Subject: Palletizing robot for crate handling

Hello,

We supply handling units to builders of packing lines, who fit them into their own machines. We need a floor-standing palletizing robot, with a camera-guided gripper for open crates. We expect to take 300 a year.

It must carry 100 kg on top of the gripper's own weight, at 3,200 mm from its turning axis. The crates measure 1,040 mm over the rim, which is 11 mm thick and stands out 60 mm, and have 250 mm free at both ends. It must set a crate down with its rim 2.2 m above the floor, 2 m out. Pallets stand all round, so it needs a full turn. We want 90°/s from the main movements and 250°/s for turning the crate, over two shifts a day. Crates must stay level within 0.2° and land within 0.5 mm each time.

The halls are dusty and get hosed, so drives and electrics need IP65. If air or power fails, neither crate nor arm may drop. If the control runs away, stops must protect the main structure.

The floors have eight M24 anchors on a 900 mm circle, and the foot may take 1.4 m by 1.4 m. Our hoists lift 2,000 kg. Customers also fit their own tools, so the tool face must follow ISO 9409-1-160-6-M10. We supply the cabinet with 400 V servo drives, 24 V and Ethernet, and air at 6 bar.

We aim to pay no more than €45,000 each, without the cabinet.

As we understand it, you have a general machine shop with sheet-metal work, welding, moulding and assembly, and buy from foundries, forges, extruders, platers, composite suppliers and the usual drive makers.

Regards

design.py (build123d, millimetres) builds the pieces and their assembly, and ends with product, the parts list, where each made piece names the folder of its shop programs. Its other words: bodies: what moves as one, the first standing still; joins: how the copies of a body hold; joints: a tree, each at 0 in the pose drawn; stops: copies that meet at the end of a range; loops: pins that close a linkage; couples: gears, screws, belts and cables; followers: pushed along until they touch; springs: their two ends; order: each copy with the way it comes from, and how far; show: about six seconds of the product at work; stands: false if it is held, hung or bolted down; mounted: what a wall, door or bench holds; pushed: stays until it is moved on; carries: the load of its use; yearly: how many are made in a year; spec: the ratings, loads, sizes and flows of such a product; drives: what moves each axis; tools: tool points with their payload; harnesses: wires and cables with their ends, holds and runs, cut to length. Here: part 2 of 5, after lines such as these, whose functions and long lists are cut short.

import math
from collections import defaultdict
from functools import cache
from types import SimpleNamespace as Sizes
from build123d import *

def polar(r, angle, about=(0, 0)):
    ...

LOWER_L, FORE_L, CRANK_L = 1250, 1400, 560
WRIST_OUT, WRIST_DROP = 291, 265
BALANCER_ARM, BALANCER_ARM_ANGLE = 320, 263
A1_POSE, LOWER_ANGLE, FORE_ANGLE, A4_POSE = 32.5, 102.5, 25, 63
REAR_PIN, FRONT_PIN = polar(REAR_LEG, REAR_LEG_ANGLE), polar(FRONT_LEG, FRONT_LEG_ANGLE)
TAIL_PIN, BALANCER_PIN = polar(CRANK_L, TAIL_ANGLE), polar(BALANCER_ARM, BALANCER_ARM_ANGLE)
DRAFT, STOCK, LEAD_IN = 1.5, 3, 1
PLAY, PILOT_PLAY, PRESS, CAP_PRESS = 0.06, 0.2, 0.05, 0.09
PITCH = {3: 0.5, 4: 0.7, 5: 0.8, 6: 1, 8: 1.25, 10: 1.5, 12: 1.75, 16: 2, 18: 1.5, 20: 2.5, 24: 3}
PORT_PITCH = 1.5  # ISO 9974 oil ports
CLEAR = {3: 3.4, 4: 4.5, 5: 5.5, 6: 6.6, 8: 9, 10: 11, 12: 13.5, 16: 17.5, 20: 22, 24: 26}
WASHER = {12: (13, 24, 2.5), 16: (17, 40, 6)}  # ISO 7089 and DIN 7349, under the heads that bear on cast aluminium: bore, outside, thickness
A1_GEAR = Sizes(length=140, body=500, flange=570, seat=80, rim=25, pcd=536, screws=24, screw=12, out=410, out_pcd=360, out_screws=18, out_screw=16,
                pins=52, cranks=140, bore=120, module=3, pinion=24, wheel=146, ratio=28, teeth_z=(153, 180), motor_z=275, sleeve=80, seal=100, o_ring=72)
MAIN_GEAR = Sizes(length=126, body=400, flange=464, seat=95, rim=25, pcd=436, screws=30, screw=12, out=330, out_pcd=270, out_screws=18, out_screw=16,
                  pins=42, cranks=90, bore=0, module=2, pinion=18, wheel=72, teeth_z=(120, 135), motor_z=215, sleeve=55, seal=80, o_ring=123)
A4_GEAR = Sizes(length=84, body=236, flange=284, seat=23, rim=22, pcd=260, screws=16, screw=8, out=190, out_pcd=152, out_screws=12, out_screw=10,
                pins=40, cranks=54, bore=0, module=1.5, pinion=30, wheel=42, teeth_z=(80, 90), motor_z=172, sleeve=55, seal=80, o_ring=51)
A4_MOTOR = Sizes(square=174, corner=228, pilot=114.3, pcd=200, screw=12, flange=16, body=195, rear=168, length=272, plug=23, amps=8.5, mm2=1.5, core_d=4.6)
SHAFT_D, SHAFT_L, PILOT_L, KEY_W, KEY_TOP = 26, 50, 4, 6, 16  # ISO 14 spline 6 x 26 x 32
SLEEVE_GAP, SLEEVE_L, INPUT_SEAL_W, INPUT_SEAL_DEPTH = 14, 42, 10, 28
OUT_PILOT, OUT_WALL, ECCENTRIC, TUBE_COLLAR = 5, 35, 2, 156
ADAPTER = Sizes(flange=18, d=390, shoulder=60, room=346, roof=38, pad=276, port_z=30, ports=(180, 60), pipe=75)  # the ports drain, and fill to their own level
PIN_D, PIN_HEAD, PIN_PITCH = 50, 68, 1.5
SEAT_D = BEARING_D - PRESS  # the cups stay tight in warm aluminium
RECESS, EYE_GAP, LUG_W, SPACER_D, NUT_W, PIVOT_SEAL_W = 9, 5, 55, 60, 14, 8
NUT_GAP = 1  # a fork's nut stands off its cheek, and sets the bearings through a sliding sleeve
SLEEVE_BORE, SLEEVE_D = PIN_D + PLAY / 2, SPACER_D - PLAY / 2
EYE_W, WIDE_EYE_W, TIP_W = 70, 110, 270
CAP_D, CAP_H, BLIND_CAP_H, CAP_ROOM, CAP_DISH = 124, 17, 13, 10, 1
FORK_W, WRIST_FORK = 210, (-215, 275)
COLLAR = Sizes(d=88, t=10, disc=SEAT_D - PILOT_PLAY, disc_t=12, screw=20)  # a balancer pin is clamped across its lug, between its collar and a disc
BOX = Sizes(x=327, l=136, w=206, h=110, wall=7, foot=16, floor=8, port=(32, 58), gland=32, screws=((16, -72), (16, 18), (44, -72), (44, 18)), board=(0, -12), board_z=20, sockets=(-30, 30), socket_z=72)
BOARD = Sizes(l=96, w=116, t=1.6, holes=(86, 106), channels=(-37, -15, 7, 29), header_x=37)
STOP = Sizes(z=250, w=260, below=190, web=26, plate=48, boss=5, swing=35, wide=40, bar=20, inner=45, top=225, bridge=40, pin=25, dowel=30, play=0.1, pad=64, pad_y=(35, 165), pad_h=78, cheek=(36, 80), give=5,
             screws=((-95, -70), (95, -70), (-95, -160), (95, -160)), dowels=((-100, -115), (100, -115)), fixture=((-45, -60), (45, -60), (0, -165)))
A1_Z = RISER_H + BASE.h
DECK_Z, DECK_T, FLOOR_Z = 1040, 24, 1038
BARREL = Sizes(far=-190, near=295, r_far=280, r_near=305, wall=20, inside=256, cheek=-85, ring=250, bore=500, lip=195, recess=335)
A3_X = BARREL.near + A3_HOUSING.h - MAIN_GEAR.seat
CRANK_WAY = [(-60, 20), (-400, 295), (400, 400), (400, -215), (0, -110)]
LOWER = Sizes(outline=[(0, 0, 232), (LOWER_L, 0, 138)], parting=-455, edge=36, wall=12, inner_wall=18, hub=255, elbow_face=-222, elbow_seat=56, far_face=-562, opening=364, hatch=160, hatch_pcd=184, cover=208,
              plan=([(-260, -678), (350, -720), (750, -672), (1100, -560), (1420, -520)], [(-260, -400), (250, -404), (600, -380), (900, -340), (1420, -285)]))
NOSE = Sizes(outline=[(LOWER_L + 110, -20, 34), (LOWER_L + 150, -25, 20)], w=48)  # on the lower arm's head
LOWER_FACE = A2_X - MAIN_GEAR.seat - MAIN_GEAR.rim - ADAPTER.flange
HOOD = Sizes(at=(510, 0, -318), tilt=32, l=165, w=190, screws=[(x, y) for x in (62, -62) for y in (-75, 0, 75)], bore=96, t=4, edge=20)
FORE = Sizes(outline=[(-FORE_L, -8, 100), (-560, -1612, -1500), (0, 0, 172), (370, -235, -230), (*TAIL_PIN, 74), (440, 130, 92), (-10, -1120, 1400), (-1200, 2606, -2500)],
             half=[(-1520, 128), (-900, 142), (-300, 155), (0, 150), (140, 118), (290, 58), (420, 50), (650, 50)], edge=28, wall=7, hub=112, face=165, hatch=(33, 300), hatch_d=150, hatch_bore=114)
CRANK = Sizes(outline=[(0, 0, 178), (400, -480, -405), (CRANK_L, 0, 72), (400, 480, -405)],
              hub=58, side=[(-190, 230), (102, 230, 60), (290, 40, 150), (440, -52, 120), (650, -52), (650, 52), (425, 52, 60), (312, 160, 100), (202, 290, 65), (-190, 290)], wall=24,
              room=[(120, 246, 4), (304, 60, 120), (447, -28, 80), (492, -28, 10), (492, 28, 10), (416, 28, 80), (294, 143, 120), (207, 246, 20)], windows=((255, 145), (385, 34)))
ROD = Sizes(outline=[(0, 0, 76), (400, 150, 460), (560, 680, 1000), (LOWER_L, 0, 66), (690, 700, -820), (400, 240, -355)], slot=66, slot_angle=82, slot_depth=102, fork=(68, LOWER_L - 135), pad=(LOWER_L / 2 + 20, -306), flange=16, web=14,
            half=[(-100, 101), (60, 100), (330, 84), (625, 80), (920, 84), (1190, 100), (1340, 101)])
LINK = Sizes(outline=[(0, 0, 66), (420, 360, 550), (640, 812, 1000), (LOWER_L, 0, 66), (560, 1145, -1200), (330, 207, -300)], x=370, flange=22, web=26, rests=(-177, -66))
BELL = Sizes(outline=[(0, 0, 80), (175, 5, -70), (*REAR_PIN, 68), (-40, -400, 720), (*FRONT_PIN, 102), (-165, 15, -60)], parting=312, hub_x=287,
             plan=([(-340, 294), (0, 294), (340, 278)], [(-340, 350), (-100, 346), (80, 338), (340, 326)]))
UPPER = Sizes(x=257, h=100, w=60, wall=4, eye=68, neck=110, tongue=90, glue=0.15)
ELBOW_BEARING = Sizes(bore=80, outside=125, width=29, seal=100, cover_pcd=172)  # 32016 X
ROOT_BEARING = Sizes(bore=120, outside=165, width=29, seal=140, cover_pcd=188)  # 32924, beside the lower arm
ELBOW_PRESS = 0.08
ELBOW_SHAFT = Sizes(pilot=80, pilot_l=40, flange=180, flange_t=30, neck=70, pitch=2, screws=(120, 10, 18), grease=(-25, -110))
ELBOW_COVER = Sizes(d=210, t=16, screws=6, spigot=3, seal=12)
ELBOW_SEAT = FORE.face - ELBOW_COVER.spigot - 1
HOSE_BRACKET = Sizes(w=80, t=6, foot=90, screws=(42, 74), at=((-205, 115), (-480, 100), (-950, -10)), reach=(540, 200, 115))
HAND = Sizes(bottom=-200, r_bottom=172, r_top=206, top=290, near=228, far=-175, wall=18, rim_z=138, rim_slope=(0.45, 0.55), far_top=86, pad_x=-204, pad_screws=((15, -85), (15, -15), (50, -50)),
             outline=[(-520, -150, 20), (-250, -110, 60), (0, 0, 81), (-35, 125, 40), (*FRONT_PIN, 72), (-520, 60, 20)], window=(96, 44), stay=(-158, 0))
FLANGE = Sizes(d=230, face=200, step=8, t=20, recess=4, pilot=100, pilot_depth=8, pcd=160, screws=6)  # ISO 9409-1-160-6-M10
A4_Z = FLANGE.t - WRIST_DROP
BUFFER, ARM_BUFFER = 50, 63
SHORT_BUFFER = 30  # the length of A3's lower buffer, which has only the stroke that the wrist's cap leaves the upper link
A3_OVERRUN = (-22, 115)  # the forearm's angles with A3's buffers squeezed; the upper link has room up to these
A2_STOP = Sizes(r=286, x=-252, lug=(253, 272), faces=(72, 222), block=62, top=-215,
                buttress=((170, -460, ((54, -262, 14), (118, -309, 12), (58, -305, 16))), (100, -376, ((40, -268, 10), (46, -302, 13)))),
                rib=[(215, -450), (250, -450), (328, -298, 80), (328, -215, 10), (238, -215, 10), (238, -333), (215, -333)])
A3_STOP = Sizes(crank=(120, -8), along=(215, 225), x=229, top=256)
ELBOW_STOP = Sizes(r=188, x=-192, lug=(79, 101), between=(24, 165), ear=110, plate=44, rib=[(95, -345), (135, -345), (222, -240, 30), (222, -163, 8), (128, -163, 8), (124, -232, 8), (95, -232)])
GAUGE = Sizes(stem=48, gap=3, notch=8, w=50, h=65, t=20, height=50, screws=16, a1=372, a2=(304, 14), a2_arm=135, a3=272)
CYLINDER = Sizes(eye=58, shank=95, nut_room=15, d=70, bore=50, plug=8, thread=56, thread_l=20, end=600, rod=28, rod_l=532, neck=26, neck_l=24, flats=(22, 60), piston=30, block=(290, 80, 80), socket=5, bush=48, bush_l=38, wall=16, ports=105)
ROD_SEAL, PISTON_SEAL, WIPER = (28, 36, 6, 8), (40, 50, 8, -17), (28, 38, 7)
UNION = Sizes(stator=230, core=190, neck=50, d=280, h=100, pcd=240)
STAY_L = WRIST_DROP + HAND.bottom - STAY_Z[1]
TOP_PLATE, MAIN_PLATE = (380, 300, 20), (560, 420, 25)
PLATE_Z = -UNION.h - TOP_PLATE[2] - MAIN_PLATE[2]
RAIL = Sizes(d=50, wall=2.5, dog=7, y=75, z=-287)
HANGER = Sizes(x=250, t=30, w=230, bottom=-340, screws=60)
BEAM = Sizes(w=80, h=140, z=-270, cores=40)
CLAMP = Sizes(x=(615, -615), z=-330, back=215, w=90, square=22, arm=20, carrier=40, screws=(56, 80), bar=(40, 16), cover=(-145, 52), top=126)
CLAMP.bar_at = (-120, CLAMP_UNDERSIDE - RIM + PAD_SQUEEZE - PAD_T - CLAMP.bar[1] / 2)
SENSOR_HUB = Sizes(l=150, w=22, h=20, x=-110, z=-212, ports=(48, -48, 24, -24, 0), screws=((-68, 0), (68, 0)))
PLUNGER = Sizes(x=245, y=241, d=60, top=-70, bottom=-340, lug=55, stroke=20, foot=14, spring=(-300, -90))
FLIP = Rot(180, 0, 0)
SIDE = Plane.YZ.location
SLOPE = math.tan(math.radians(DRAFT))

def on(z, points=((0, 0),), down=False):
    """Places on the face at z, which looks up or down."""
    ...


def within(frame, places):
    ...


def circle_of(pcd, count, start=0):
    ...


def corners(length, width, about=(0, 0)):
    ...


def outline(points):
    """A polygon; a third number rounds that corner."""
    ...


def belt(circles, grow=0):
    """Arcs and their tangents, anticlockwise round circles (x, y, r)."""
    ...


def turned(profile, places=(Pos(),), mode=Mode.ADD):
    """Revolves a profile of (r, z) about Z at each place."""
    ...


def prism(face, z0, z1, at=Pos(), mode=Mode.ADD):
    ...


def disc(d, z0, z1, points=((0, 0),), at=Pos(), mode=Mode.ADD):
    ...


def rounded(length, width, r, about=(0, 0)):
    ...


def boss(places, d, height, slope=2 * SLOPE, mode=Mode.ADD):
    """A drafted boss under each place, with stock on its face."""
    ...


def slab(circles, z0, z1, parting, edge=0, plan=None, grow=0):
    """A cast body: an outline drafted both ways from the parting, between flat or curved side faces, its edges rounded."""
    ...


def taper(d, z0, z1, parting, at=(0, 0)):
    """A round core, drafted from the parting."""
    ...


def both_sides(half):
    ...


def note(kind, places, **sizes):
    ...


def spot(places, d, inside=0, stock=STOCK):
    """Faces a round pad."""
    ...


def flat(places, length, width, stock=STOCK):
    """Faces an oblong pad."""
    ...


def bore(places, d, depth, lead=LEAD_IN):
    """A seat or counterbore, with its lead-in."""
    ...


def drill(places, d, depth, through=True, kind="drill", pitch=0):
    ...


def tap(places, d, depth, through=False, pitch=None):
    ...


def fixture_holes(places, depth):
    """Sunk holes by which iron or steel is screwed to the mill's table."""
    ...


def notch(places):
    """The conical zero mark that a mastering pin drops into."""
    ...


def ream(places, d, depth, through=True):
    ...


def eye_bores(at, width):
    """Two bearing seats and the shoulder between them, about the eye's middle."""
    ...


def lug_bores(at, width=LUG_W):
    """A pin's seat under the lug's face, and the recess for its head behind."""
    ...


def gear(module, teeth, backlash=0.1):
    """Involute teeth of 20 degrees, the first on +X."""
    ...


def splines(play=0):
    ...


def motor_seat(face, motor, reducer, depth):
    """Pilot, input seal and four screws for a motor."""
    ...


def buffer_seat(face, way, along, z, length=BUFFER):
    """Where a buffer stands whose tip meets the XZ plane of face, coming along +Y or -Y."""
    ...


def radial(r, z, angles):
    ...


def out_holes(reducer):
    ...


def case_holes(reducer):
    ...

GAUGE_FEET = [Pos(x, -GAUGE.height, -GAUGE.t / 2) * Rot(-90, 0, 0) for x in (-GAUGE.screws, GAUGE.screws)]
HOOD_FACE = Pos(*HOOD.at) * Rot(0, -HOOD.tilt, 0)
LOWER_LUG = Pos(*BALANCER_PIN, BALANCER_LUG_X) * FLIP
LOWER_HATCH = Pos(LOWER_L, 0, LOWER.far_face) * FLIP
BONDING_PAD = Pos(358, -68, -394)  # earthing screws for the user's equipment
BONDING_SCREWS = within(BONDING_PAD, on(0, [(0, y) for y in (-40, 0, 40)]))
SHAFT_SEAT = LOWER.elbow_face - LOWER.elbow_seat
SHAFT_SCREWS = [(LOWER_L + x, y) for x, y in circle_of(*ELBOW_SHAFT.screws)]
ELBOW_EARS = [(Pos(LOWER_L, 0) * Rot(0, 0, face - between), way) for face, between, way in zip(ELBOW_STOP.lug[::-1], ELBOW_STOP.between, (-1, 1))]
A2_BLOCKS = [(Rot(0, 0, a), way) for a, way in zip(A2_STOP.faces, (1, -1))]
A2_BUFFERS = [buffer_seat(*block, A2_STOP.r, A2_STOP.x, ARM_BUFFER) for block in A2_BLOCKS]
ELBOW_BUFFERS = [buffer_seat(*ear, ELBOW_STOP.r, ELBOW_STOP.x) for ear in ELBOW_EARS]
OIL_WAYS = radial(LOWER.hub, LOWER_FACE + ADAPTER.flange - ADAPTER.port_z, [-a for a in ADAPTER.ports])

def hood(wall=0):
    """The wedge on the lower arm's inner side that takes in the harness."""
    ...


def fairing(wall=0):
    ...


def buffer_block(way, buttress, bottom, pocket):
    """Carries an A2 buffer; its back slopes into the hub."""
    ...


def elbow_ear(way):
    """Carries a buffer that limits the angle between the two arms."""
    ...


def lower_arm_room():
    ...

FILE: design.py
@cache
def lower_arm_skin():
    face = LOWER_FACE + STOCK
    with BuildPart() as arm:
        add(slab(LOWER.outline, -760, -250, LOWER.parting, LOWER.edge, LOWER.plan))
        turned([(0, face), (LOWER.hub - 2, face, 8), (LOWER.hub + 2, LOWER.parting), (215, -640), (0, -640)])
        turned([(0, LOWER.elbow_face + STOCK), (102, LOWER.elbow_face + STOCK), (106, -275, 40), (124, -335), (0, -335)], on(0, [(LOWER_L, 0)]))
        boss([LOWER_HATCH], LOWER.cover + 4, 60)
        add([hood(), fairing()])
        add(BONDING_PAD * slab(rounded(28, 112, 10), -12, STOCK, -12))
        add(slab([(*polar(190, BALANCER_ARM_ANGLE), 100), (*BALANCER_PIN, 60)], LOWER_LUG.position.Z - STOCK, LOWER_LUG.position.Z + LUG_W + STOCK, LOWER_LUG.position.Z - STOCK))
        add(slab(NOSE.outline, LOWER.parting - NOSE.w / 2, LOWER.parting + NOSE.w / 2, LOWER.parting, 5))
        add([at * buffer_block(way, *buttress) for (at, way), buttress in zip(A2_BLOCKS, A2_STOP.buttress)])
        turned([(0, -380), (15, -380), (13, -350, 10), (0, -350)], on(0, [polar(273, 249)]), Mode.SUBTRACT)  # thins the knot between block and lug
        add([at * elbow_ear(way) for at, way in ELBOW_EARS])
    return arm.part


@cache
def lower_arm_casting():
    return lower_arm_skin() - lower_arm_room()


def make_lower_arm():
    elbow = on(LOWER.elbow_face, [(LOWER_L, 0)])
    with BuildPart() as arm:
        add(lower_arm_casting())
        spot(on(LOWER_FACE), MAIN_GEAR.flange + 10, inside=ADAPTER.d - 12, stock=6)
        bore(on(LOWER_FACE), ADAPTER.d, 37)
        tap(on(LOWER_FACE, case_holes(MAIN_GEAR)), 12, 26)
        spot(elbow, 212, inside=ELBOW_SHAFT.pilot - 14)
        bore(elbow, ELBOW_SHAFT.pilot, ELBOW_SHAFT.pilot_l + 2)
        drill(on(LOWER.elbow_face, SHAFT_SCREWS), CLEAR[16], LOWER.elbow_seat + STOCK)
        drill(on(SHAFT_SEAT - STOCK, SHAFT_SCREWS, True), 32, STOCK, False)
        flat([BONDING_PAD], 40, 124)
        tap(BONDING_SCREWS, 10, 28, True)
        spot([LOWER_HATCH], LOWER.cover + 12, inside=LOWER.hatch - 6)
        tap(within(LOWER_HATCH, on(0, circle_of(LOWER.hatch_pcd, 6))), 6, 14)
        spot([LOWER_LUG, LOWER_LUG * Pos(0, 0, -LUG_W) * FLIP], COLLAR.d + 2)
        lug_bores(LOWER_LUG)
        flat([HOOD_FACE], HOOD.l + 36, HOOD.w + 36)
        bore([HOOD_FACE], HOOD.bore, 20)
        tap(within(HOOD_FACE, on(0, HOOD.screws)), 8, 16, True)
        drill(OIL_WAYS, 18, LOWER.hub - ADAPTER.d / 2 + 1)  # for the two oil pipes
        drill(radial(LOWER.hub + 2, LOWER.parting, (180,)), 10, 22)  # drains the hub
        tap(A2_BUFFERS + ELBOW_BUFFERS, 10, 22)
        notch(on(A2_STOP.top, [polar(GAUGE.a2[0], GAUGE.a2[1] - GAUGE.a2_arm)]))
    return arm.part


FORE_HATCH = Pos(*FORE.hatch, 0) * Rot(0, 0, -FORE_ANGLE) * Rot(-90, 0, 0)
BRACKET_SEATS = [Pos(x, y, -FORE.face) * Rot(0, 0, turn) * FLIP for (x, y), turn in zip(HOSE_BRACKET.at, (180 - FORE_ANGLE, 180, 180))]
BRACKET_PADS = [seat * Pos(HOSE_BRACKET.foot / 2 + 5, 0, 0) for seat in BRACKET_SEATS]
FORE_LUG = polar(ELBOW_STOP.r, sum(ELBOW_STOP.lug) / 2)
FORE_EYES = [((-FORE_L, 0), TIP_W), (TAIL_PIN, WIDE_EYE_W)]


def faces_of(point, width):
    return on(width / 2, [point]) + on(-width / 2, [point], True)


@cache
def forearm_room():
    with BuildPart() as room:
        add(slab(FORE.outline, -180, 180, 0, FORE.edge - FORE.wall, both_sides(FORE.half), -FORE.wall))
        disc(102, -200, 200, [point for point, _ in FORE_EYES], mode=Mode.SUBTRACT)
        turned([(0, -170), (112, -170), (108, -130, 8), (85, -118, 15), (67, 120, 15), (100, 132, 8), (104, 170), (0, 170)], mode=Mode.SUBTRACT)
        boss(BRACKET_PADS, 80, 34, -0.1, Mode.SUBTRACT)
        boss(on(-FORE.face, [FORE_LUG], True), 210, 36, -0.6, Mode.SUBTRACT)
        disc(FORE.hatch_d + 22, -22, 30, at=FORE_HATCH, mode=Mode.SUBTRACT)
        disc(FORE.hatch_bore, -90, 30, at=FORE_HATCH)
        disc(70, 0, 150, at=Pos(-1150, 0, 0) * Rot(90, 0, 0))
    return room.part


@cache
def forearm_skin():
    with BuildPart() as arm:
        add(slab(FORE.outline, -180, 180, 0, FORE.edge, both_sides(FORE.half)))
        boss(faces_of((0, 0), 2 * FORE.face), 2 * FORE.hub - 8, 50)
        for point, width in FORE_EYES:
            boss(faces_of(point, width), 104, 20)
        boss(BRACKET_PADS, 84, 32)
        first, last = ELBOW_STOP.lug
        lug = [(*polar(8, a + way, polar(ELBOW_STOP.r + out, a)), 8) for a, way, out in ((first, 90, -26), (first, 90, 26), (last, -90, 26), (last, -90, -26))]
        add(slab(lug, ELBOW_STOP.x - 26, -140, -140, grow=1.3))  # meets the lower arm's buffers
        disc(FORE.hatch_d - 6, -60, STOCK, at=FORE_HATCH)
        disc(FORE.hatch_d + 10, 0, 20, at=FORE_HATCH, mode=Mode.SUBTRACT)
    return arm.part


def forearm_eye_cores():
    hub = Solid.revolve(Plane.XZ * outline([(0, -200), (74, -200), (76, -130), (53, 200), (0, 200)]), 360, Axis.Z)
    return [hub, taper(76, -170, 170, 0, (-FORE_L, 0)), taper(66, -90, 90, 0, TAIL_PIN)]


@cache
def forearm_casting():
    return forearm_skin() - forearm_room() - forearm_eye_cores()


def make_forearm():
    with BuildPart() as arm:
        add(forearm_casting())
        hubs = faces_of((0, 0), 2 * FORE.face)
        spot(hubs, 2 * FORE.hub)
        for hub, bearing in zip(hubs, (ELBOW_BEARING, ROOT_BEARING)):
            bore([hub], bearing.outside - ELBOW_PRESS, FORE.face - ELBOW_SEAT + bearing.width)
            tap(within(hub, on(0, circle_of(bearing.cover_pcd, ELBOW_COVER.screws))), 8, 18)
        for point, width in FORE_EYES:
            spot(faces_of(point, width), 110)
            eye_bores(Pos(*point), width)
        spot(BRACKET_PADS, 90)
        tap([seat * Pos(x, 0, 0) for seat in BRACKET_SEATS for x in HOSE_BRACKET.screws], 10, 20)
    return arm.part


def crank_buffer(start, end, crank_angle, way, along, length):
    """Meets a side of the crank's way in the column."""
    return buffer_seat(Rot(0, 0, -crank_angle) * Plane(start, x_dir=Vector(end) - Vector(start), z_dir=(0, 0, 1)).location, way, along, A3_STOP.x, length)


CRANK_BUFFERS = [crank_buffer(*side, *more) for side, *more in zip((CRANK_WAY[:2], CRANK_WAY[:2:-1]), A3_STOP.crank, (1, -1), A3_STOP.along, (BUFFER, SHORT_BUFFER))]


def buffer_rooms(grow=0):
    for seat, way in zip(CRANK_BUFFERS, (1, -1)):
        prism(belt(rounded(160, 160, 24, (46, -40 * way)), grow), -1.5 * grow, 120, seat, Mode.SUBTRACT)


@cache
def crank_room():
    """The arm is a closed box, because the rod pulls 285 mm beside the hub and twists it."""
    with BuildPart() as room:
        prism(belt(CRANK.outline, -CRANK.wall), -60, 300)
        prism(outline(CRANK.room), -200, 200, Plane.XZ.location, Mode.INTERSECT)
        turned([(0, 0), (174, 0), (174, 205), (158, 234), (158, 300), (0, 300)], mode=Mode.SUBTRACT)
        buffer_rooms(CRANK.wall)
        disc(44, -210, 210, CRANK.windows, Plane.XZ.location)
    return room.part


@cache
def crank_skin():
    out = lambda seat, x, z: tuple((seat * Pos(x, 0, z)).position)[:2]
    upper, lower = CRANK_BUFFERS
    with BuildPart() as rim:  # thinner away from the arm
        turned([(160, 220), (190, 220), (190, A3_X - 22), (162, A3_X - 22, 10)])
        prism(outline([(-200, -200), (60, -200), (0, 0), (60, 200), (-200, 200)]), 200, 300, mode=Mode.INTERSECT)
    with BuildPart() as crank:
        prism(belt(CRANK.outline), -60, 300)
        prism(outline(CRANK.side), -200, 200, Plane.XZ.location, Mode.INTERSECT)
        add(rim.part, mode=Mode.SUBTRACT)
        turned([(172, 300), (172, 292), (200, 279, 40), (BARREL.bore / 2 - 7, 279), (BARREL.bore / 2 - 7, BARREL.ring - 8, 12), (330, 200), (330, 300)], mode=Mode.SUBTRACT)  # passes through the column's ring
        prism(outline([out(upper, -45, 0), out(lower, -45, 0), (*out(lower, 36, 0), 8), (305, 0, 200), (*out(upper, 32, 0), 8)]), 140, A3_STOP.top)  # block for the two buffers
        buffer_rooms()
        disc(MAIN_GEAR.out + 20, A3_X - 20, A3_X + OUT_PILOT + STOCK)
        disc(MAIN_GEAR.out_pcd + 47, A3_X - CRANK.hub - STOCK, A3_X)
        turned([(0, 180), (119, 180), (114, A3_X - 20, 10), (0, A3_X - 20)], mode=Mode.SUBTRACT)  # the hub is a ring round a web
        boss(faces_of((CRANK_L, 0), WIDE_EYE_W), 116, 12)
    return crank.part


@cache
def crank_casting():
    return crank_skin() - crank_room()


def make_crank():
    with BuildPart() as crank:
        add(crank_casting())
        spot(on(A3_X + OUT_PILOT), MAIN_GEAR.out + 30)
        bore(on(A3_X + OUT_PILOT), MAIN_GEAR.out, OUT_PILOT)
        drill(on(A3_X, out_holes(MAIN_GEAR)), CLEAR[16], CRANK.hub + STOCK)
        spot(on(A3_X - CRANK.hub, out_holes(MAIN_GEAR), True), WASHER[16][1] + 2, stock=60)
        spot(faces_of((CRANK_L, 0), WIDE_EYE_W), 122)
        eye_bores(Pos(CRANK_L, 0), WIDE_EYE_W)
        tap(CRANK_BUFFERS, 10, 22)
        notch(on(A3_STOP.top, [(GAUGE.a3, 0)]))
    return crank.part


def pockets(link, x0, x1, height, forks=()):
    """The two recesses that leave a bowed link its H section."""
    with BuildPart() as pocket:
        loft([Pos(0, 0, z) * belt(link.outline, -link.flange - 2 * SLOPE * (height - z)) for z in (link.web / 2, height)], ruled=True)
        prism(outline([(x0 + height / 8, 0), (x1 - height / 8, 0), (x1, height + 1), (x0, height + 1)]), -100, 400, Plane.XZ.location, Mode.INTERSECT)
        for at in forks:
            prism(outline([(-200, 0), (link.slot_depth + 22, 0), (link.slot_depth + 14, height + 1), (-200, height + 1)]), -600, 600, at, Mode.SUBTRACT)
        fillet([e for e in pocket.edges() if e.center().Z < height - 1 and not e.is_closed and sharp(pocket.part, e)], 6)
    return [pocket.part, pocket.part.mirror(Plane.XY)]


def sharp(solid, edge):
    a, b = (f.normal_at(edge @ 0.5) for f in solid.faces() if any(edge.is_same(e) for e in f.edges()))
    return a.get_angle(b) > 10


ROD_ENDS = [(0, 0), (LOWER_L, 0)]
ROD_FORKS = [Pos(*end) * Rot(0, 0, turn) * Rot(90, 0, 0) for end, turn in zip(ROD_ENDS, (-ROD.slot_angle, 180 + ROD.slot_angle))]

@cache
def drive_rod_casting():
    with BuildPart() as rod:
        add(slab(ROD.outline, -120, 120, 0, 10, both_sides(ROD.half)))
        add(pockets(ROD, *ROD.fork, 104, ROD_FORKS), mode=Mode.SUBTRACT)
        add(slab(rounded(44, 18, 5, ROD.pad), -83, 83, 0))
        for at in ROD_FORKS:
            prism(belt(rounded(2 * ROD.slot_depth, 2 * ROD.slot, 40)), -420, 420, at, Mode.SUBTRACT)
        for end in ROD_ENDS:
            boss(faces_of(end, FORK_W), 118, 14)
            boss([at * FLIP for at in faces_of(end, WIDE_EYE_W + 2 * EYE_GAP)], 78, 10)
    return rod.part


def cheeks(at, gap, d):
    """Mills the two inner bosses of a fork to their distance; at looks out of the fork."""
    note("cheeks", [at], gap=gap, d=d)
    with Locations(at):
        Box(d + 4, gap, d + 4, mode=Mode.SUBTRACT)


def fork_bores(places, diameters, depths):
    """One cheek seats the pin, the other guides its sleeve."""
    bore(places, SEAT_D, RECESS)
    for at, d, depth in zip(places, diameters, depths):
        bore([at * Pos(0, 0, -RECESS)], d, depth - RECESS + STOCK + 1)


def make_drive_rod():
    gap = WIDE_EYE_W + 2 * EYE_GAP
    with BuildPart() as rod:
        add(drive_rod_casting())
        for end in ROD_ENDS:
            spot(faces_of(end, FORK_W), 126)
            fork_bores(faces_of(end, FORK_W), (SPACER_D, PIN_D), [(FORK_W - gap) / 2] * 2)
            cheeks(Pos(*end) * Rot(-90, 0, 0), gap, 80)
    return rod.part


@cache
def rear_link_casting():
    with BuildPart() as link:
        add(slab(LINK.outline, 2 - EYE_W / 2, EYE_W / 2 - 2, 0, 7))
        add(pockets(LINK, 110, LOWER_L - 110, 40), mode=Mode.SUBTRACT)
        for end in ROD_ENDS:
            boss(faces_of(end, EYE_W), 124, 20)
        for y in LINK.rests:  # rests on the flanges
            add(slab(rounded(44, 18, 5, (LOWER_L / 2, y)), 0.5 - EYE_W / 2, EYE_W / 2 - 0.5, 0))
    return link.part


def make_rear_link():
    with BuildPart() as link:
        add(rear_link_casting())
        for end in ROD_ENDS:
            spot(faces_of(end, EYE_W), 130)
            eye_bores(Pos(*end), EYE_W)
    return link.part


BELL_REAR_LUG = Pos(*REAR_PIN, LINK.x - EYE_W / 2 - EYE_GAP)
BELL_FRONT_LUG = Pos(*FRONT_PIN, UPPER.x + EYE_W / 2 + EYE_GAP) * FLIP
BELL_FACES = [*within(Pos(0, 0, BELL.hub_x), faces_of((0, 0), WIDE_EYE_W)), *(lug * back for lug in (BELL_REAR_LUG, BELL_FRONT_LUG) for back in (Pos(), Pos(0, 0, -LUG_W) * FLIP))]


def link_lane(angle, z0, z1, parting):
    """Room for the upper link's tube, which leaves the front pin at this angle."""
    return slab([(*polar(along, angle, FRONT_PIN), UPPER.h / 2) for along in (UPPER.neck, 500)], z0, z1, parting, grow=2)


@cache
def bell_crank_casting():
    with BuildPart() as bell:
        add(slab(BELL.outline, 260, 370, BELL.parting, 10, BELL.plan))
        add(slab([(x, y, r - 25) for x, y, r in BELL.outline], 260, BELL.parting - 2, 260), mode=Mode.SUBTRACT)  # hollow behind
        for face, d in zip(BELL_FACES, (128, 144, 104, 104, 104, 128)):
            boss([face], d, abs(face.position.Z - BELL.parting))
        add(link_lane(180 + A3_OVERRUN[1], 220, UPPER.x + EYE_W / 2, 220), mode=Mode.SUBTRACT)  # a flat on the hub
    return bell.part


def make_bell_crank():
    with BuildPart() as bell:
        add(bell_crank_casting())
        spot(BELL_FACES, 150, stock=4)
        eye_bores(Pos(0, 0, BELL.hub_x), WIDE_EYE_W)
        lug_bores(BELL_REAR_LUG)
        lug_bores(BELL_FRONT_LUG)
    return bell.part


HAND_SIDE = SIDE * Pos(WRIST_OUT, 0)
HAND_LUG = HAND_SIDE * Pos(*FRONT_PIN, UPPER.x - EYE_W / 2 - EYE_GAP)
HAND_FORK = [HAND_SIDE * Pos(0, 0, WRIST_FORK[0]) * FLIP, HAND_SIDE * Pos(0, 0, WRIST_FORK[1])]
HAND_PAD = within(SIDE, on(HAND.pad_x, HAND.pad_screws, True))
HAND_SIGHT = Pos(0, -185, -140) * Rot(90, 0, 0)
A4_GAUGE = radial(FLANGE.d / 2 + GAUGE.gap + GAUGE.stem, HAND.bottom - GAUGE.height, (90,))[0] * Rot(0, 0, -90)
HAND_WINDOW = HAND_SIDE * Pos(-150, 32) * Rot(0, 0, 60)
LINK_WAY = [(*FRONT_PIN, 74), (*polar(500, -15.5, FRONT_PIN), 60), (FRONT_PIN[0], 500, 74)]
HAND_PLUGS = [(0, 104), (0, -104)]
A4_MOTOR_FACE = Pos(0, 0, A4_Z + A4_GEAR.motor_z)


def oval(a, b, z0, z1, slope):
    """An elliptic pad that narrows from z0 to z1."""
    return Solid.make_loft([Pos(0, 0, z) * Wire([Edge.make_ellipse(a - slope * (z - z0), b - slope * (z - z0))]) for z in (z0, z1)], True)


def hand_wall(grow=0):
    plan = lambda r, flare: belt([(0, 0, r), (HAND.near + flare, WRIST_OUT + 120, 40), (HAND.far, WRIST_OUT + 120, 30)], grow)
    return Solid.make_loft([(Pos(0, 0, z) * plan(r, flare)).outer_wire() for z, r, flare in ((HAND.bottom, HAND.r_bottom + 4, 0), (HAND.top, HAND.r_top, 0))], True)


def link_way():
    depth = (213, 320, 320)
    return HAND_SIDE * (slab(LINK_WAY, *depth, grow=3) + link_lane(A3_OVERRUN[0], *depth))  # the lane leaves a flat on the pivot's boss


def wrist_gear_room():
    r, roof = A4_GEAR.body / 2 - STOCK, A4_MOTOR_FACE.position.Z - 34
    with BuildPart() as room:
        turned([(0, -215), (r, -215), (r, -165), (152, -165, 8), (152, roof, 8), (0, roof)])
    return room.part


@cache
def wrist_skin():
    floor, (a, b) = A4_MOTOR_FACE.position.Z + STOCK, HAND.window
    with BuildPart() as hand:
        add(hand_wall())
        add(HAND_SIDE * slab(HAND.outline, -300, 300, 0, grow=6), mode=Mode.INTERSECT)
        split(bisect_by=Plane((0, 0, HAND.rim_z), z_dir=(-HAND.rim_slope[0], -HAND.rim_slope[1], 1)), keep=Keep.BOTTOM)
        add(hand_wall(-HAND.wall), mode=Mode.SUBTRACT)
        prism(outline([(-300, HAND.far_top - 3), (-100, HAND.far_top + 3), (-100, 400), (-300, 400)]), -500, 100, Plane.XZ.location, Mode.SUBTRACT)
        add(HAND_SIDE * slab([(*FRONT_PIN, 70), (-10, 20, 55), (-35, 125, 38)], 166, 214, 214, 6))  # web from the link's lug to the pivot
        add(HAND_SIDE * slab([(-130, 130, 61), (-10, 20, 53)], 200, 250, 250) & hand_wall(-4))  # joins the web to the wall
        add(HAND_WINDOW * oval(a + 14, b + 14, 166, 240, -0.1) & hand_wall(-6))  # bead round the window
        boss(HAND_FORK[1:], 150, 62)
        add(link_way(), mode=Mode.SUBTRACT)
        add(HAND_WINDOW * oval(a - 3, b - 3, 150, 320, -2 * SLOPE), mode=Mode.SUBTRACT)
        turned([(0, HAND.bottom - 6), (HAND.r_bottom, HAND.bottom - 6), (HAND.r_bottom + 1, floor), (0, floor)])
        prism(outline([(-200, HAND.bottom - 1.5), (0, HAND.bottom - 5.5), (200, HAND.bottom - 1.5), (200, -220), (-200, -220)]), -200, 200, Plane.XZ.location, Mode.SUBTRACT)  # draft
        boss([HAND_LUG, HAND_LUG * Pos(0, 0, -LUG_W) * FLIP], 110, 20)
        boss(HAND_FORK[:1], 140, 25)
        for way, length in ((1, 90), (-1, 52)):
            boss(within(HAND_SIDE, on(way * (TIP_W / 2 + EYE_GAP), down=way > 0)), 80, length, 0.2)
        add(HAND_SIDE * slab([(-58, 26, 12), (-34, 58, 15)], 150, 206, 150, 6), mode=Mode.SUBTRACT)  # cores out the web's foot
        boss([SIDE * Pos(28, -50, HAND.pad_x) * FLIP], 110, 30)
        boss([HAND_SIGHT * Pos(0, 0, -STOCK)], 44, 17)
        add(Pos(193, 42, -116) * Rot(0, 0, -10) * SIDE * oval(47, 22, -8, 5, 0.5))  # pad on the near wall
    return hand.part


@cache
def wrist_casting():
    return wrist_skin() - wrist_gear_room()


def make_wrist_housing():
    gap = TIP_W + 2 * EYE_GAP
    with BuildPart() as hand:
        add(wrist_casting())
        spot(on(HAND.bottom, down=True), 2 * HAND.r_bottom + 6, inside=A4_GEAR.body - 12, stock=6)
        bore(on(HAND.bottom, down=True), A4_GEAR.body, 36)
        tap(on(HAND.bottom, case_holes(A4_GEAR), True), 8, 20)
        tap(on(HAND.bottom, [HAND.stay], True), 10, 20)
        tap(within(A4_GAUGE, GAUGE_FEET), 6, 18)
        spot([A4_MOTOR_FACE], 250)
        motor_seat(A4_MOTOR_FACE, A4_MOTOR, A4_GEAR, 36)
        tap(within(A4_MOTOR_FACE, on(0, HAND_PLUGS)), 16, 35, True, PORT_PITCH)
        spot(HAND_FORK[::-1], 158)
        fork_bores(HAND_FORK, (PIN_D, SPACER_D), [abs(x) - gap / 2 for x in WRIST_FORK])
        cheeks(Pos(0, WRIST_OUT, 0) * Rot(0, 0, 90) * FLIP, gap, 84)
        spot([HAND_LUG, HAND_LUG * Pos(0, 0, -LUG_W) * FLIP], 116)
        lug_bores(HAND_LUG)
        spot([SIDE * Pos(28, -50, HAND.pad_x) * FLIP], 118)
        tap(HAND_PAD, 8, 16)
        tap([HAND_SIGHT], 16, 34, True, PORT_PITCH)
    return hand.part


BOX_SOCKETS = [Pos(x, SLOPE * (BOX.h + STOCK - BOX.socket_z) - BOX.w / 2, BOX.socket_z) * Rot(90 + DRAFT, 0, 0) for x in BOX.sockets]
BOX_FOOT = Pos(BOX.l / 2, 0, 0) * Rot(0, -90, 0)
BOARD_SCREWS = corners(*BOARD.holes, BOX.board)
LID_SCREWS = [(i * (BOX.l / 2 - 9), j * (BOX.w / 2 - 9)) for i, j in ((-1, -1), (0, -1), (1, -1), (1, 0), (1, 1), (0, 1), (-1, 1), (-1, 0))]


def box_mouth():
    """The opening, led round the lid's screws."""
    top, foot, side, r = BOX.wall - BOX.l / 2, BOX.l / 2 - BOX.foot + STOCK, BOX.w / 2 - BOX.wall, 7
    inward = lambda x, y: (min(max(x, top + r), foot - r), min(max(y, r - side), side - r), r)
    toward = lambda a, b: inward(*(p + 19 * (q - p) / math.dist(a, b) for p, q in zip(a, b)))
    circles = []
    for before, screw, after in zip(LID_SCREWS[-1:] + LID_SCREWS, LID_SCREWS, LID_SCREWS[1:] + LID_SCREWS):
        circles += [toward(screw, before), *[(*screw, -r)] * (0 in screw), toward(screw, after)]
    return circles


@cache
def box_casting():
    top = BOX.h + STOCK
    with BuildPart() as box:
        add(slab(rounded(BOX.l + 5, BOX.w, 10, (2.5, 0)), 0, top, top))
        add(slab(box_mouth(), BOX.floor, top, top, 3), mode=Mode.SUBTRACT)
        boss(on(BOX.board_z - STOCK, BOARD_SCREWS), 7, BOX.board_z - 7)
    return box.part


def make_converter_box():
    """Its lid looks outward, clear of A1's gear housing, so that every screw can be reached."""
    with BuildPart() as box:
        add(box_casting())
        spot(on(0, down=True), 40)  # where the sprue stood
        flat(on(BOX.h), BOX.l + 20, BOX.w + 20)
        flat(within(BOX_FOOT, on(0, [(BOX.h / 2, 0)], True)), BOX.h + 20, BOX.w + 20, stock=5)
        tap(within(BOX_FOOT, on(0, [BOX.port], True)), BOX.gland, BOX.foot, True, PORT_PITCH)
        tap(within(BOX_FOOT, on(0, BOX.screws, True)), 6, 11)
        tap(on(BOX.h, LID_SCREWS), 4, 10)
        tap(on(BOX.board_z, BOARD_SCREWS), 3, 8)
        tap(BOX_SOCKETS, 20, BOX.wall + 1, True, PORT_PITCH)
    return box.part


@cache
def stop_bracket_casting():
    x, (low, high) = STOP.w / 2 - 14, STOP.cheek
    cheek = lambda way, half, along: (*polar(along, 90 - way * STOP.swing, polar(way * (half + 9), -way * STOP.swing)), 9)
    with BuildPart() as bracket:
        add(slab([(-x, 14 - STOP.below, 14), (x, 14 - STOP.below, 14), (x + 10, 40, 14), (0, 60, 60), (-x - 10, 40, 14)], -STOCK, STOP.web, -STOCK))
        add(slab([(-x, 14 - STOP.below, 13), (x, 14 - STOP.below, 13), (x + 6, -45, 13), (-x - 6, -45, 13)], STOP.web - 2, STOP.plate, STOP.web - 2))
        for way in (1, -1):  # the pad meets the outer cheeks
            add(slab([cheek(way, STOP.pad / 2, 20), (way * 60, -40, 9), (way * (x + 6), -40, 9), (way * (x + 10), 36, 9), cheek(way, STOP.pad / 2, high)][::way], STOP.web - 2, STOP.plate, STOP.web - 2))
            inner = [cheek(way, STOP.wide / 2 + STOP.give * low / high, low), (way * 62, -16, 9), (way * (x + 4), -16, 9), (way * (x + 8), 36, 9), cheek(way, STOP.wide / 2 + STOP.give, high)]
            add(slab(inner[::way], -STOP.inner - 1, 0, -STOCK))
        boss(on(STOP.web), 44, 4)
        boss(on(PILOT_PLAY - STOP.boss, down=True), 38, 4)
    return bracket.part


def make_stop_bracket():
    with BuildPart() as bracket:
        add(stop_bracket_casting())
        fixture_holes(on(-STOCK, STOP.fixture, True), STOP.plate + STOCK)
        flat(on(0, [(0, -122)], True), STOP.w + 36, 190)
        spot(on(PILOT_PLAY - STOP.boss, down=True), 44)
        spot(on(STOP.web), 50)
        bore(on(STOP.web), STOP.pin + STOP.play, STOP.web + STOP.boss + 1)
        spot(on(STOP.plate - 2, STOP.screws), 30, stock=2)
        drill(on(0, STOP.screws, True), CLEAR[16], STOP.plate)
        bore(on(0, STOP.dowels, True), STOP.dowel + STOP.play, STOP.plate + 0.5)  # slides over both dowels, which are tight in the base only
    return bracket.part


# ================================================================ Turned pieces
def lathe(profile, threads=()):
    """The turned shape; a third number is a shoulder's fillet. Threads are (diameter, pitch, z at the free end, z at the relief, outside or not)."""
    note("turn", [], profile=[p[:2] for p in profile], fillets={k: p[2] for k, p in enumerate(profile) if len(p) > 2}, threads=threads)
    turned(profile)


def stud(d, shoulder, length, pitch=None):
    """A threaded end with its relief and chamfer, from the shoulder outward."""
    pitch, way, r = pitch or PITCH[d], math.copysign(1, length), d / 2
    root, relief = round(r - 0.75 * pitch, 1), shoulder + way * 2 * pitch
    return [(root, shoulder), (root, relief), (r, relief), (r, shoulder + length - way * pitch), (r - pitch, shoulder + length)]


def stud_thread(d, shoulder, length, pitch=None):
    pitch = pitch or PITCH[d]
    return d, pitch, shoulder + length, shoulder + math.copysign(2 * pitch, length), True


def pivot_pin(seat, grip, passage=0, outlet=0):
    """Its thread stands two pitches out of the nut."""
    r, head, end = PIN_D / 2, PIN_HEAD / 2, grip + NUT_W + 2 * PIN_PITCH
    tail = PIN_D, grip - 4, end - grip + 4, PIN_PITCH
    with BuildPart() as pin:
        lathe([(passage, -8), (head - 1, -8), (head, -7), (head, 0), (r + PRESS / 2, 0), (r + PRESS / 2, seat - 1), (r, seat), (r, tail[1]), *stud(*tail), (passage, end)], [stud_thread(*tail)])
        if outlet:  # grease way from the cap to the room between the bearings
            drill(on(end), 16, end + 5 - outlet, False)
            drill(radial(r, outlet, (0,)), 5, r - 6)
    return pin.part


def make_link_pin():
    return pivot_pin(LUG_W - RECESS, LUG_W + EYE_GAP + EYE_W - 2 * RECESS, passage=7)


def make_balancer_pin():
    r, collar, seat = PIN_D / 2, COLLAR.d / 2, RECESS + 2 - LUG_W
    tail = PIN_D, COLLAR.t + EYE_GAP + EYE_W - RECESS - 4, NUT_W + 2 * PIN_PITCH + 4, PIN_PITCH
    with BuildPart() as pin:
        lathe([(0, seat), (r - 1, seat), (r + PRESS / 2, seat + 3), (r + PRESS / 2, 0), (collar, 0), (collar, COLLAR.t - 1), (collar - 1, COLLAR.t), (r, COLLAR.t, 1.5), (r, tail[1]),
               *stud(*tail), (0, tail[1] + tail[2])], [stud_thread(*tail)])
        tap(on(seat, down=True), COLLAR.screw, 36)
    return pin.part


def make_pin_disc():
    r, hole, t = COLLAR.disc / 2, CLEAR[COLLAR.screw] / 2, COLLAR.disc_t
    with BuildPart() as part:
        lathe([(hole, 0), (r - 0.5, 0), (r, 0.5), (r, t - 1), (r - 1, t), (hole, t)])
    return part.part


def make_fork_pin():
    return pivot_pin((FORK_W - WIDE_EYE_W) / 2 - EYE_GAP - RECESS, FORK_W - 2 * RECESS + NUT_GAP, outlet=FORK_W / 2 - RECESS + 18)


def make_wrist_pin():
    return pivot_pin(-WRIST_FORK[0] - TIP_W / 2 - EYE_GAP - RECESS, WRIST_FORK[1] - WRIST_FORK[0] - 2 * RECESS + NUT_GAP, outlet=102 - WRIST_FORK[0] - RECESS)


def sleeve(h):
    """Bears on a cone, and is the track of its seal."""
    inner, outer = SLEEVE_BORE / 2, SLEEVE_D / 2
    with BuildPart() as ring:
        lathe([(inner + 2, 0), (outer - 0.5, 0), (outer, 1), (outer, h - 1), (outer - 0.5, h), (inner + 2, h), (inner, h - 2), (inner, 2)])
    return ring.part


def make_spacer_ring():
    return sleeve(EYE_GAP + RECESS)


def make_fork_sleeve():
    return sleeve((FORK_W - WIDE_EYE_W) / 2 + NUT_GAP)


def make_wrist_sleeve():
    return sleeve(WRIST_FORK[1] - TIP_W / 2 + NUT_GAP)


NIPPLE_AT = Pos(26, 0, CAP_H - CAP_DISH)


def eye_cap(h, middle):
    r, spigot_r = CAP_D / 2, (SEAT_D + CAP_PRESS) / 2
    lathe([(36.5, -8), (spigot_r - 0.5, -8), (spigot_r, -7), (spigot_r, 0), (r, 0), (r, h - 3), (r - 3, h), *middle, (0, CAP_ROOM), (36.5, CAP_ROOM)])


def make_blind_cap():
    with BuildPart() as cap:
        eye_cap(BLIND_CAP_H, [(0, BLIND_CAP_H)])
    return cap.part


def make_pivot_cap():
    floor = CAP_H - CAP_DISH
    with BuildPart() as cap:
        eye_cap(CAP_H, [(38, CAP_H), (36, floor), (0, floor)])
        tap([NIPPLE_AT], 6, floor - CAP_ROOM, True)
    return cap.part


BELL_LUG_X = BELL.hub_x - WIDE_EYE_W / 2 - EYE_GAP
ELBOW_THREAD, ELBOW_LOCK_Z = 41, 33
GREASE_WAY = Pos(ELBOW_SHAFT.grease[0], 0, LOWER.elbow_face - ELBOW_SHAFT.pilot_l) * FLIP
ELBOW_NIPPLE, = radial(ELBOW_SHAFT.flange / 2, LOWER.elbow_face + ELBOW_SHAFT.flange_t / 2, (180,))


def make_elbow_shaft():
    """A flanged stub axle that tapers with its bending moment; Z is the product's x."""
    s, face, r, root, track = ELBOW_SHAFT, LOWER.elbow_face, ELBOW_BEARING.bore / 2, ROOT_BEARING.bore / 2, ROOT_BEARING.seal / 2
    start, pilot, back, seat_end = face - s.pilot_l, (s.pilot - PLAY) / 2, face + s.flange_t, ROOT_BEARING.width + 4 - ELBOW_SEAT
    middle, tail = (ELBOW_BEARING.bore, ELBOW_SEAT - 2, ELBOW_THREAD + 2, s.pitch), (PIN_D, BELL.hub_x + WIDE_EYE_W / 2 - RECESS - 4, NUT_W + 2 * PIN_PITCH + 4, PIN_PITCH)
    with BuildPart() as shaft:
        lathe([(0, start), (pilot - 1, start), (pilot, start + 2), (pilot, face), (s.flange / 2, face), (s.flange / 2, back), (track, back, 6), (track, -ELBOW_SEAT - 2), (track - 1, -ELBOW_SEAT),
               (root, -ELBOW_SEAT, 1.5), (root, seat_end), (root - 1, seat_end + 2), (r + 10, 100), (r + 1, 124), (r, 126), (r, middle[1]), *stud(*middle), (s.neck / 2, middle[1] + middle[2], 2), (s.neck / 2, BELL_LUG_X),
               (PIN_D / 2, BELL_LUG_X, 2), (PIN_D / 2, tail[1]), *stud(*tail), (0, tail[1] + tail[2])], [stud_thread(*middle), stud_thread(*tail)])
        tap(on(face, circle_of(*s.screws), True), 16, 24)
        drill([GREASE_WAY], 16 - PORT_PITCH, s.grease[1] + 10 - start, False)  # from the nipple to the room between the bearings
        tap([GREASE_WAY], 16, 15, pitch=PORT_PITCH)
        drill([ELBOW_NIPPLE], 5, s.flange / 2 + s.grease[0] - 4)
        tap([ELBOW_NIPPLE], 6, 8)
        drill(radial(root - 1, s.grease[1], (180,)), 5, root + s.grease[0] - 4)
    return shaft.part


def make_elbow_nut():
    r = ELBOW_BEARING.bore / 2
    with BuildPart() as nut:
        lathe([(r + 1, 0), (49.5, 0), (50, 1), (50, 24), (68, 24), (70, 26), (70, 58), (68, 60), (r + 2, 60), (r + 2, ELBOW_THREAD + 1), (r, ELBOW_THREAD - 1), (r, 1)],
              [(2 * r, ELBOW_SHAFT.pitch, 0, ELBOW_THREAD, False)])
        drill(radial(70, 44, (0, 180)), 10, 12, False)  # for the pin spanner
        tap(radial(70, ELBOW_LOCK_Z, (90,)), 8, 31, True)
    return nut.part


def seal_cover(bearing):
    """Its spigot centres the seal in the bearing's own bore."""
    c, seal, spigot_r = ELBOW_COVER, bearing.outside / 2, (bearing.outside - ELBOW_PRESS - PLAY) / 2
    with BuildPart() as cover:
        lathe([(seal - 5, -c.spigot), (spigot_r - 0.5, -c.spigot), (spigot_r, 0.5 - c.spigot), (spigot_r, 0), (c.d / 2, 0), (c.d / 2, c.t - 2), (c.d / 2 - 2, c.t),
               (seal + 1, c.t), (seal, c.t - 1), (seal, c.t - c.seal), (seal - 5, c.t - c.seal)])
        drill(on(ELBOW_COVER.t, circle_of(bearing.cover_pcd, ELBOW_COVER.screws)), CLEAR[8], ELBOW_COVER.t)
    return cover.part


def make_elbow_cover():
    return seal_cover(ELBOW_BEARING)


def make_root_cover():
    return seal_cover(ROOT_BEARING)


def make_forearm_cap():
    r, spigot_r = FORE.hatch_d / 2 + 2, FORE.hatch_bore / 2 - 1
    with BuildPart() as cap:
        lathe([(50, -12), (spigot_r - 0.5, -12), (spigot_r, -11), (spigot_r, 0), (r, 0), (r, 11), (r - 5, 16), (0, 16), (0, 9), (50, 9)])
    return cap.part


def pinion(reducer):
    tip, root, r = reducer.module * (reducer.pinion + 2) / 2, reducer.module * (reducer.pinion - 3) / 2, reducer.sleeve / 2
    z0, z1 = reducer.teeth_z[0] - 1, reducer.teeth_z[1] + 1
    top, floor = reducer.motor_z - SLEEVE_GAP, reducer.motor_z - SHAFT_L
    with BuildPart() as piece:
        lathe([(5.5, z0), (tip, z0), (tip, z1), (root, z1), (root, top - SLEEVE_L), (r - 1, top - SLEEVE_L), (r, top - SLEEVE_L + 3), (r, top),
               (SHAFT_D / 2 + 1, top), (SHAFT_D / 2, top - 1), (SHAFT_D / 2, floor + 5), (KEY_TOP + 1.5, floor + 5), (KEY_TOP + 1.5, floor), (5.5, floor)])
        disc(2 * tip + 2, z0, z1, mode=Mode.SUBTRACT)
        prism(gear(reducer.module, reducer.pinion), z0, z1)
        disc(CLEAR[10], z0, z1, mode=Mode.SUBTRACT)
        prism(outline(splines()), floor + 1, top, mode=Mode.SUBTRACT)
    return piece.part


def make_a1_pinion():
    return pinion(A1_GEAR)


def make_main_pinion():
    return pinion(MAIN_GEAR)


def make_a4_pinion():
    return pinion(A4_GEAR)


FLANGE_DOWEL = polar(FLANGE.pcd / 2, 30)


def make_tool_flange():
    r, top, pilot, seat = FLANGE.d / 2, FLANGE.t + FLANGE.recess, FLANGE.pilot / 2, A4_GEAR.out / 2
    face, step_h = FLANGE.face / 2, FLANGE.step  # the standard's outside, clear of the zero mark
    with BuildPart() as flange:
        lathe([(pilot + 1, 0), (face - 1, 0), (face, 1), (face, step_h), (r - 1, step_h), (r, step_h + 1), (r, top - 1), (r - 1, top), (seat + 0.5, top), (seat, top - 0.5), (seat, FLANGE.t), (0, FLANGE.t), (0, FLANGE.pilot_depth), (pilot, FLANGE.pilot_depth), (pilot, 1)])
        bore(on(0, out_holes(A4_GEAR), True), 18, 11, 0)
        drill(on(FLANGE.t, out_holes(A4_GEAR)), CLEAR[10], FLANGE.t)
        tap(on(0, circle_of(FLANGE.pcd, FLANGE.screws), True), 10, FLANGE.t, True)
        ream(on(0, [FLANGE_DOWEL], True), 10, FLANGE.t)
        notch(radial(r, A4_GAUGE.position.Z + WRIST_DROP, (90,)))
    return flange.part


def make_cable_tube():
    r, top = (A1_GEAR.bore + CAP_PRESS) / 2, DECK_Z + 8 - A1_Z
    with BuildPart() as tube:
        lathe([(57, -5), (TUBE_COLLAR / 2, -5), (TUBE_COLLAR / 2, 0), (r, 0), (r, 26), (57.6, 26), (57.6, 30), (r, 30), (r, 40), (r - 0.1, 42), (r - 0.1, top - 2), (r - 1, top), (57, top), (55, top - 2), (55, -3)])
    return tube.part


def make_stay_pin():
    with BuildPart() as pin:  # holds the rotary union's stator
        lathe([(0, -STAY_L), (7, -STAY_L), (8, 1 - STAY_L), (8, 0), *stud(10, 0, 18), (0, 18)], [stud_thread(10, 0, 18)])
        drill(radial(8, -40, (0,)), 5, 16)
        tap(on(-STAY_L, down=True), 8, 16)
    return pin.part


PLUG_Z = CYLINDER.shank + CYLINDER.nut_room
TUBE_START = PLUG_Z + CYLINDER.plug
BLOCK_Z = CYLINDER.end - CYLINDER.socket
BUSH_Z = BLOCK_Z + CYLINDER.block[2] - CYLINDER.wall - CYLINDER.bush_l
OIL_ENDS = radial(CYLINDER.block[0] / 2, BUSH_Z - 6, (90, 270))
GAUGE_PORT = Pos(CYLINDER.block[1] / 2, 60, BUSH_Z - 6) * Rot(0, 90, 0)


def make_cylinder_plug():
    c, tail = CYLINDER, (20, PLUG_Z, -28 - CYLINDER.nut_room)
    with BuildPart() as plug:
        lathe([(0, c.shank - 28), *stud(*tail)[::-1], (c.d / 2, PLUG_Z), (c.d / 2, TUBE_START), *stud(c.thread, TUBE_START, c.thread_l, 2), (0, TUBE_START + c.thread_l)],
              [stud_thread(*tail), stud_thread(c.thread, TUBE_START, c.thread_l, 2)])
        flat(radial(c.flats[1] / 2, PLUG_Z + c.plug / 2, (0, 180)), 21, c.d, stock=(c.d - c.flats[1]) / 2)  # for the spanner
    return plug.part


def make_cylinder_tube():
    c, r, end = CYLINDER, CYLINDER.thread / 2, TUBE_START + CYLINDER.thread_l
    with BuildPart() as tube:
        lathe([(r + 1, TUBE_START), (c.d / 2, TUBE_START), (c.d / 2, c.end - 1), (c.d / 2 - 1, c.end), (c.bore / 2, c.end), (c.bore / 2, end + 7), (c.bore / 2 + 1, end + 4), (r + 0.5, end + 4), (r + 0.5, end), (r, end), (r, TUBE_START + 1)],
              [(c.thread, 2, TUBE_START, end, False)])
        drill(radial(c.d / 2, end + 2, (90,)), 3, 8)  # vents the room behind the piston
    return tube.part


def make_piston_rod():
    """The spanner's flats lie on a neck that never enters the wiper, and passes the seals without cutting them."""
    r, neck, length, start = CYLINDER.rod / 2, CYLINDER.neck / 2, CYLINDER.rod_l, CYLINDER.rod_l - CYLINDER.neck_l
    with BuildPart() as rod:
        lathe([(0, -28), *stud(20, 0, -28)[::-1], (r - 1, 0), (r, 3), (r, start - 3), (neck, start), (neck, length), *stud(20, length, 28), (0, length + 28)],
              [stud_thread(20, 0, -28), stud_thread(20, length, 28)])
        flat(radial(CYLINDER.flats[0] / 2, start + 10.5, (0, 180)), 21, 50, stock=neck - CYLINDER.flats[0] / 2)
    return rod.part


def make_piston():
    r, h, (floor, _, w, z) = (CYLINDER.bore - 0.1) / 2, CYLINDER.piston, PISTON_SEAL
    with BuildPart() as piston:
        lathe([(10, -h), (r - 1, -h), (r, 1 - h), (r, z), (floor / 2, z), (floor / 2, z + w), (r, z + w), (r, -1), (r - 1, 0), (11.1, 0), (10.6, -0.5), (10.6, -5), (10, -5)], [(20, PITCH[20], -5, -h, False)])
        drill(on(-h, circle_of(35, 2), True), 6, 10, False)  # for the pin spanner
    return piston.part


def make_guide_bush():
    r, inner, h = (CYLINDER.bush + PRESS) / 2, (CYLINDER.rod + 0.1) / 2, CYLINDER.bush_l
    _, floor, w, z = ROD_SEAL
    with BuildPart() as bush:
        lathe([(inner + 0.5, 0), (r, 0), (r, 22), (21.6, 22), (21.6, 26), (r, 26), (r, h - 1), (r - 0.5, h), (inner, h), (inner, z + w), (floor / 2, z + w), (floor / 2, z), (inner, z), (inner, 0.5)])
    return bush.part


# ================================================================ Milled, sawn and moulded pieces
def cut_out(face, z0, z1, at=Pos()):
    """An outline milled from a block."""
    note("contour", [at * Pos(0, 0, z1)], face=face, depth=z1 - z0)
    prism(face, z0, z1, at)

def make_cylinder_head():
    c = CYLINDER
    with BuildPart() as head:
        cut_out(belt(rounded(c.block[1], c.block[0], 12)), BLOCK_Z, BLOCK_Z + c.block[2])
        bore(on(BLOCK_Z, down=True), c.d + 0.1, c.socket)
        bore(on(c.end, down=True), c.bore + 5, BUSH_Z - c.end, 0)
        bore(on(BUSH_Z, down=True), c.bush, c.bush_l)
        bore(on(BLOCK_Z + c.block[2]), *WIPER[1:])
        bore(on(BLOCK_Z + c.block[2] - WIPER[2]), c.rod + 2, c.wall - WIPER[2] + 1, 0.3)
        ports = on(BLOCK_Z, [(0, c.ports), (0, -c.ports)], True)
        drill(ports, 16.5, 26, False)
        tap(ports, 18, 14)
        drill(OIL_ENDS, 12 - PORT_PITCH, c.block[0] / 2 - 23, False)
        drill([GAUGE_PORT], 5, c.block[1] / 2, False)
        tap([*OIL_ENDS, GAUGE_PORT], 12, 15, pitch=PORT_PITCH)
    return head.part


def make_gauge_block():
    g = GAUGE
    with BuildPart() as block:
        cut_out(belt(rounded(g.w, g.h, 2, (0, g.h / 2 - g.height))), -g.t, 0)
        tap(on(0), 12, g.t, True)
        drill([foot * Pos(0, 0, g.h) for foot in GAUGE_FEET], CLEAR[6], g.h)
    return block.part


def make_balancer_eye():
    r = CYLINDER.eye
    with BuildSketch() as shape:
        Circle(r)
        Rectangle(CYLINDER.shank, 70, align=(Align.MIN, Align.CENTER))
        fillet(shape.vertices().filter_by_position(Axis.X, 1, r - 1), 16)
    with BuildPart() as eye:
        cut_out(shape.face(), -EYE_W / 2, EYE_W / 2)
        eye_bores(Pos(), EYE_W)
        tap(radial(CYLINDER.shank, 0, (0,)), 20, 32)
    return eye.part


def make_link_eye():
    u = UPPER
    tongue_h, tongue_w = u.h - 2 * (u.wall + u.glue), u.w - 2 * (u.wall + u.glue)
    with BuildSketch() as shape:
        Circle(u.eye)
        Rectangle(u.neck + u.tongue, tongue_h, align=(Align.MIN, Align.CENTER))
        fillet(shape.vertices().filter_by_position(Axis.X, 1, u.eye - 1), 150)
    with BuildPart() as eye:
        cut_out(shape.face(), -EYE_W / 2, EYE_W / 2)
        flat(faces_of((u.neck + u.tongue / 2 + 6, 0), tongue_w), u.tongue + 12, u.h + 20, stock=(EYE_W - tongue_w) / 2)  # tongue
        bore(on(tongue_w / 2, [(u.neck + u.tongue / 2, 0)]), 60, tongue_w + 1, 0)
        eye_bores(Pos(), EYE_W)
    return eye.part


LEVER_BACK = -(STOP.web + STOP.boss) - STOP.inner
LEVER_LOCK, = radial(20, LEVER_BACK + STOP.inner / 2, (270,))  # a set screw on the pin


def make_stop_lever():
    """A fork over the bracket's web. In an overrun the column's dog bends it over the cheeks with 115 kN; it takes 5.9 kJ in 31 degrees, and is then replaced."""
    s, slot = STOP, LEVER_BACK + STOP.inner
    with BuildPart() as lever:
        cut_out(outline([(-20, 0, 2), (s.top - s.bridge, 0, 12), (s.top - s.bridge, slot, 12), (-20, slot, 2), (-20, LEVER_BACK, 4), (s.top, LEVER_BACK, 4), (s.top, s.bar, 14), (-20, s.bar, 4)]), -s.wide / 2, s.wide / 2, SIDE)
        ream(on(s.bar), s.pin, s.bar - LEVER_BACK)
        tap([LEVER_LOCK], 8, 9, True)
        tap(on(s.bar, [(0, sum(s.pad_y) / 2)]), 8, 16)
    return lever.part


def pad_groove():
    half = STOP.wide / 2
    with BuildPart() as groove:
        prism(outline([(-half - 0.8, 0), (half + 0.8, 0), (half, STOP.bar), (-half, STOP.bar)]), -sum(STOP.pad_y), 0, Plane.XZ.location)
        for y in (STOP.pad_y[0] + 24, STOP.pad_y[1] - 24):
            add(slab(rounded(STOP.wide - 4, 28, 6, (0, y)), STOP.bar - 1, STOP.pad_h - 14, STOP.bar - 1))
    return groove.part


def make_stop_pad():
    s, middle = STOP, sum(STOP.pad_y) / 2
    with BuildPart() as pad:
        add(slab(rounded(s.pad, s.pad_y[1] - s.pad_y[0], 10, (0, middle)), 2, s.pad_h, 2, 6))
        add(pad_groove(), mode=Mode.SUBTRACT)
        turned([(0, 0), (6, 0), (6.3, s.bar + 8), (10, s.bar + 8), (11, s.pad_h), (0, s.pad_h)], on(0, [(0, middle)]), Mode.SUBTRACT)
    return pad.part


PLUNGERS = [Pos(x, y) * Rot(0, 0, 180 * (y > 0)) for x, y in corners(2 * PLUNGER.x, 2 * PLUNGER.y)]
PLATE_SCREWS = circle_of(UNION.pcd, 6, 30)
HANGER_SCREWS = corners(2 * HANGER.x, 2 * HANGER.screws)
PLATE_BORE, PLATE_POCKETS = 190, [(110, corners(300, 260)), (80, [(-178, 0), (178, 0)]), (60, corners(76, 340))]  # for lightness
RAIL_AT = [(-RAIL.y, RAIL.z), (RAIL.y, RAIL.z)]
BEAM_CORES = [(0, BEAM.z + BEAM.cores), (0, BEAM.z - BEAM.cores)]
CARRIER_SCREWS = corners(*CLAMP.screws, (0, CLAMP.z + 50))
SET_SCREWS = [Pos(way * HANGER.w / 2, RAIL.z, 0) * Rot(0, way * 90, 0) for way in (1, -1)]
CAMERA_AT = Pos(35, 0, BEAM.z - BEAM.h / 2) * FLIP
LIGHT_AT = Pos(0, BEAM.w / 2, BEAM.z - 57) * Rot(-90, 0, 0)
HUB_AT = Pos(SENSOR_HUB.x, BEAM.w / 2, SENSOR_HUB.z) * Rot(-90, 0, 0)
CAMERA_SCREWS, LIGHT_SCREWS = [(-45, 22), (45, -22)], [(-160, 0), (160, 0)]


def make_main_plate():
    top = PLATE_Z + MAIN_PLATE[2]
    with BuildPart() as plate:
        cut_out(belt(rounded(*MAIN_PLATE[:2], 8)), PLATE_Z, top)
        bore(on(top), PLATE_BORE, MAIN_PLATE[2] + 0.5, 0)
        drill(on(top, PLATE_SCREWS + HANGER_SCREWS), CLEAR[10], MAIN_PLATE[2])
        for d, points in PLATE_POCKETS:
            bore(on(PLATE_Z, points, True), d, MAIN_PLATE[2] - 5, 0)
        tap([at * Pos(0, PLUNGER.lug, top) for at in PLUNGERS], 10, MAIN_PLATE[2], True)
    return plate.part


def rail_block(z0, z1, t, holes, d):
    with BuildPart() as block:
        cut_out(belt(rounded(HANGER.w, z1 - z0, 10, (0, (z0 + z1) / 2))), -t / 2, t / 2)
        bore(on(t / 2, RAIL_AT), RAIL.d + 0.1, t + 1)
        drill(on(t / 2, holes), CLEAR[d], t)
        tap(SET_SCREWS, 10, HANGER.w / 2 - RAIL.y - RAIL.d / 2 + 1, True)
    return block.part


def make_hanger():
    with BuildPart() as hanger:
        add(rail_block(HANGER.bottom, PLATE_Z, HANGER.t, BEAM_CORES, 12))
        tap([Pos(way * HANGER.screws, PLATE_Z, 0) * Rot(-90, 0, 0) for way in (1, -1)], 10, 22)
    return hanger.part


def make_clamp_carrier():
    return rail_block(CLAMP.z - 12, CLAMP.z + 118, CLAMP.carrier, CARRIER_SCREWS, 8)


RAIL_ENDS = (CLAMP.x[1] + CLAMP.back + 1, CLAMP.x[0] - CLAMP.back - 1)
BEAM_L = 2 * HANGER.x - HANGER.t
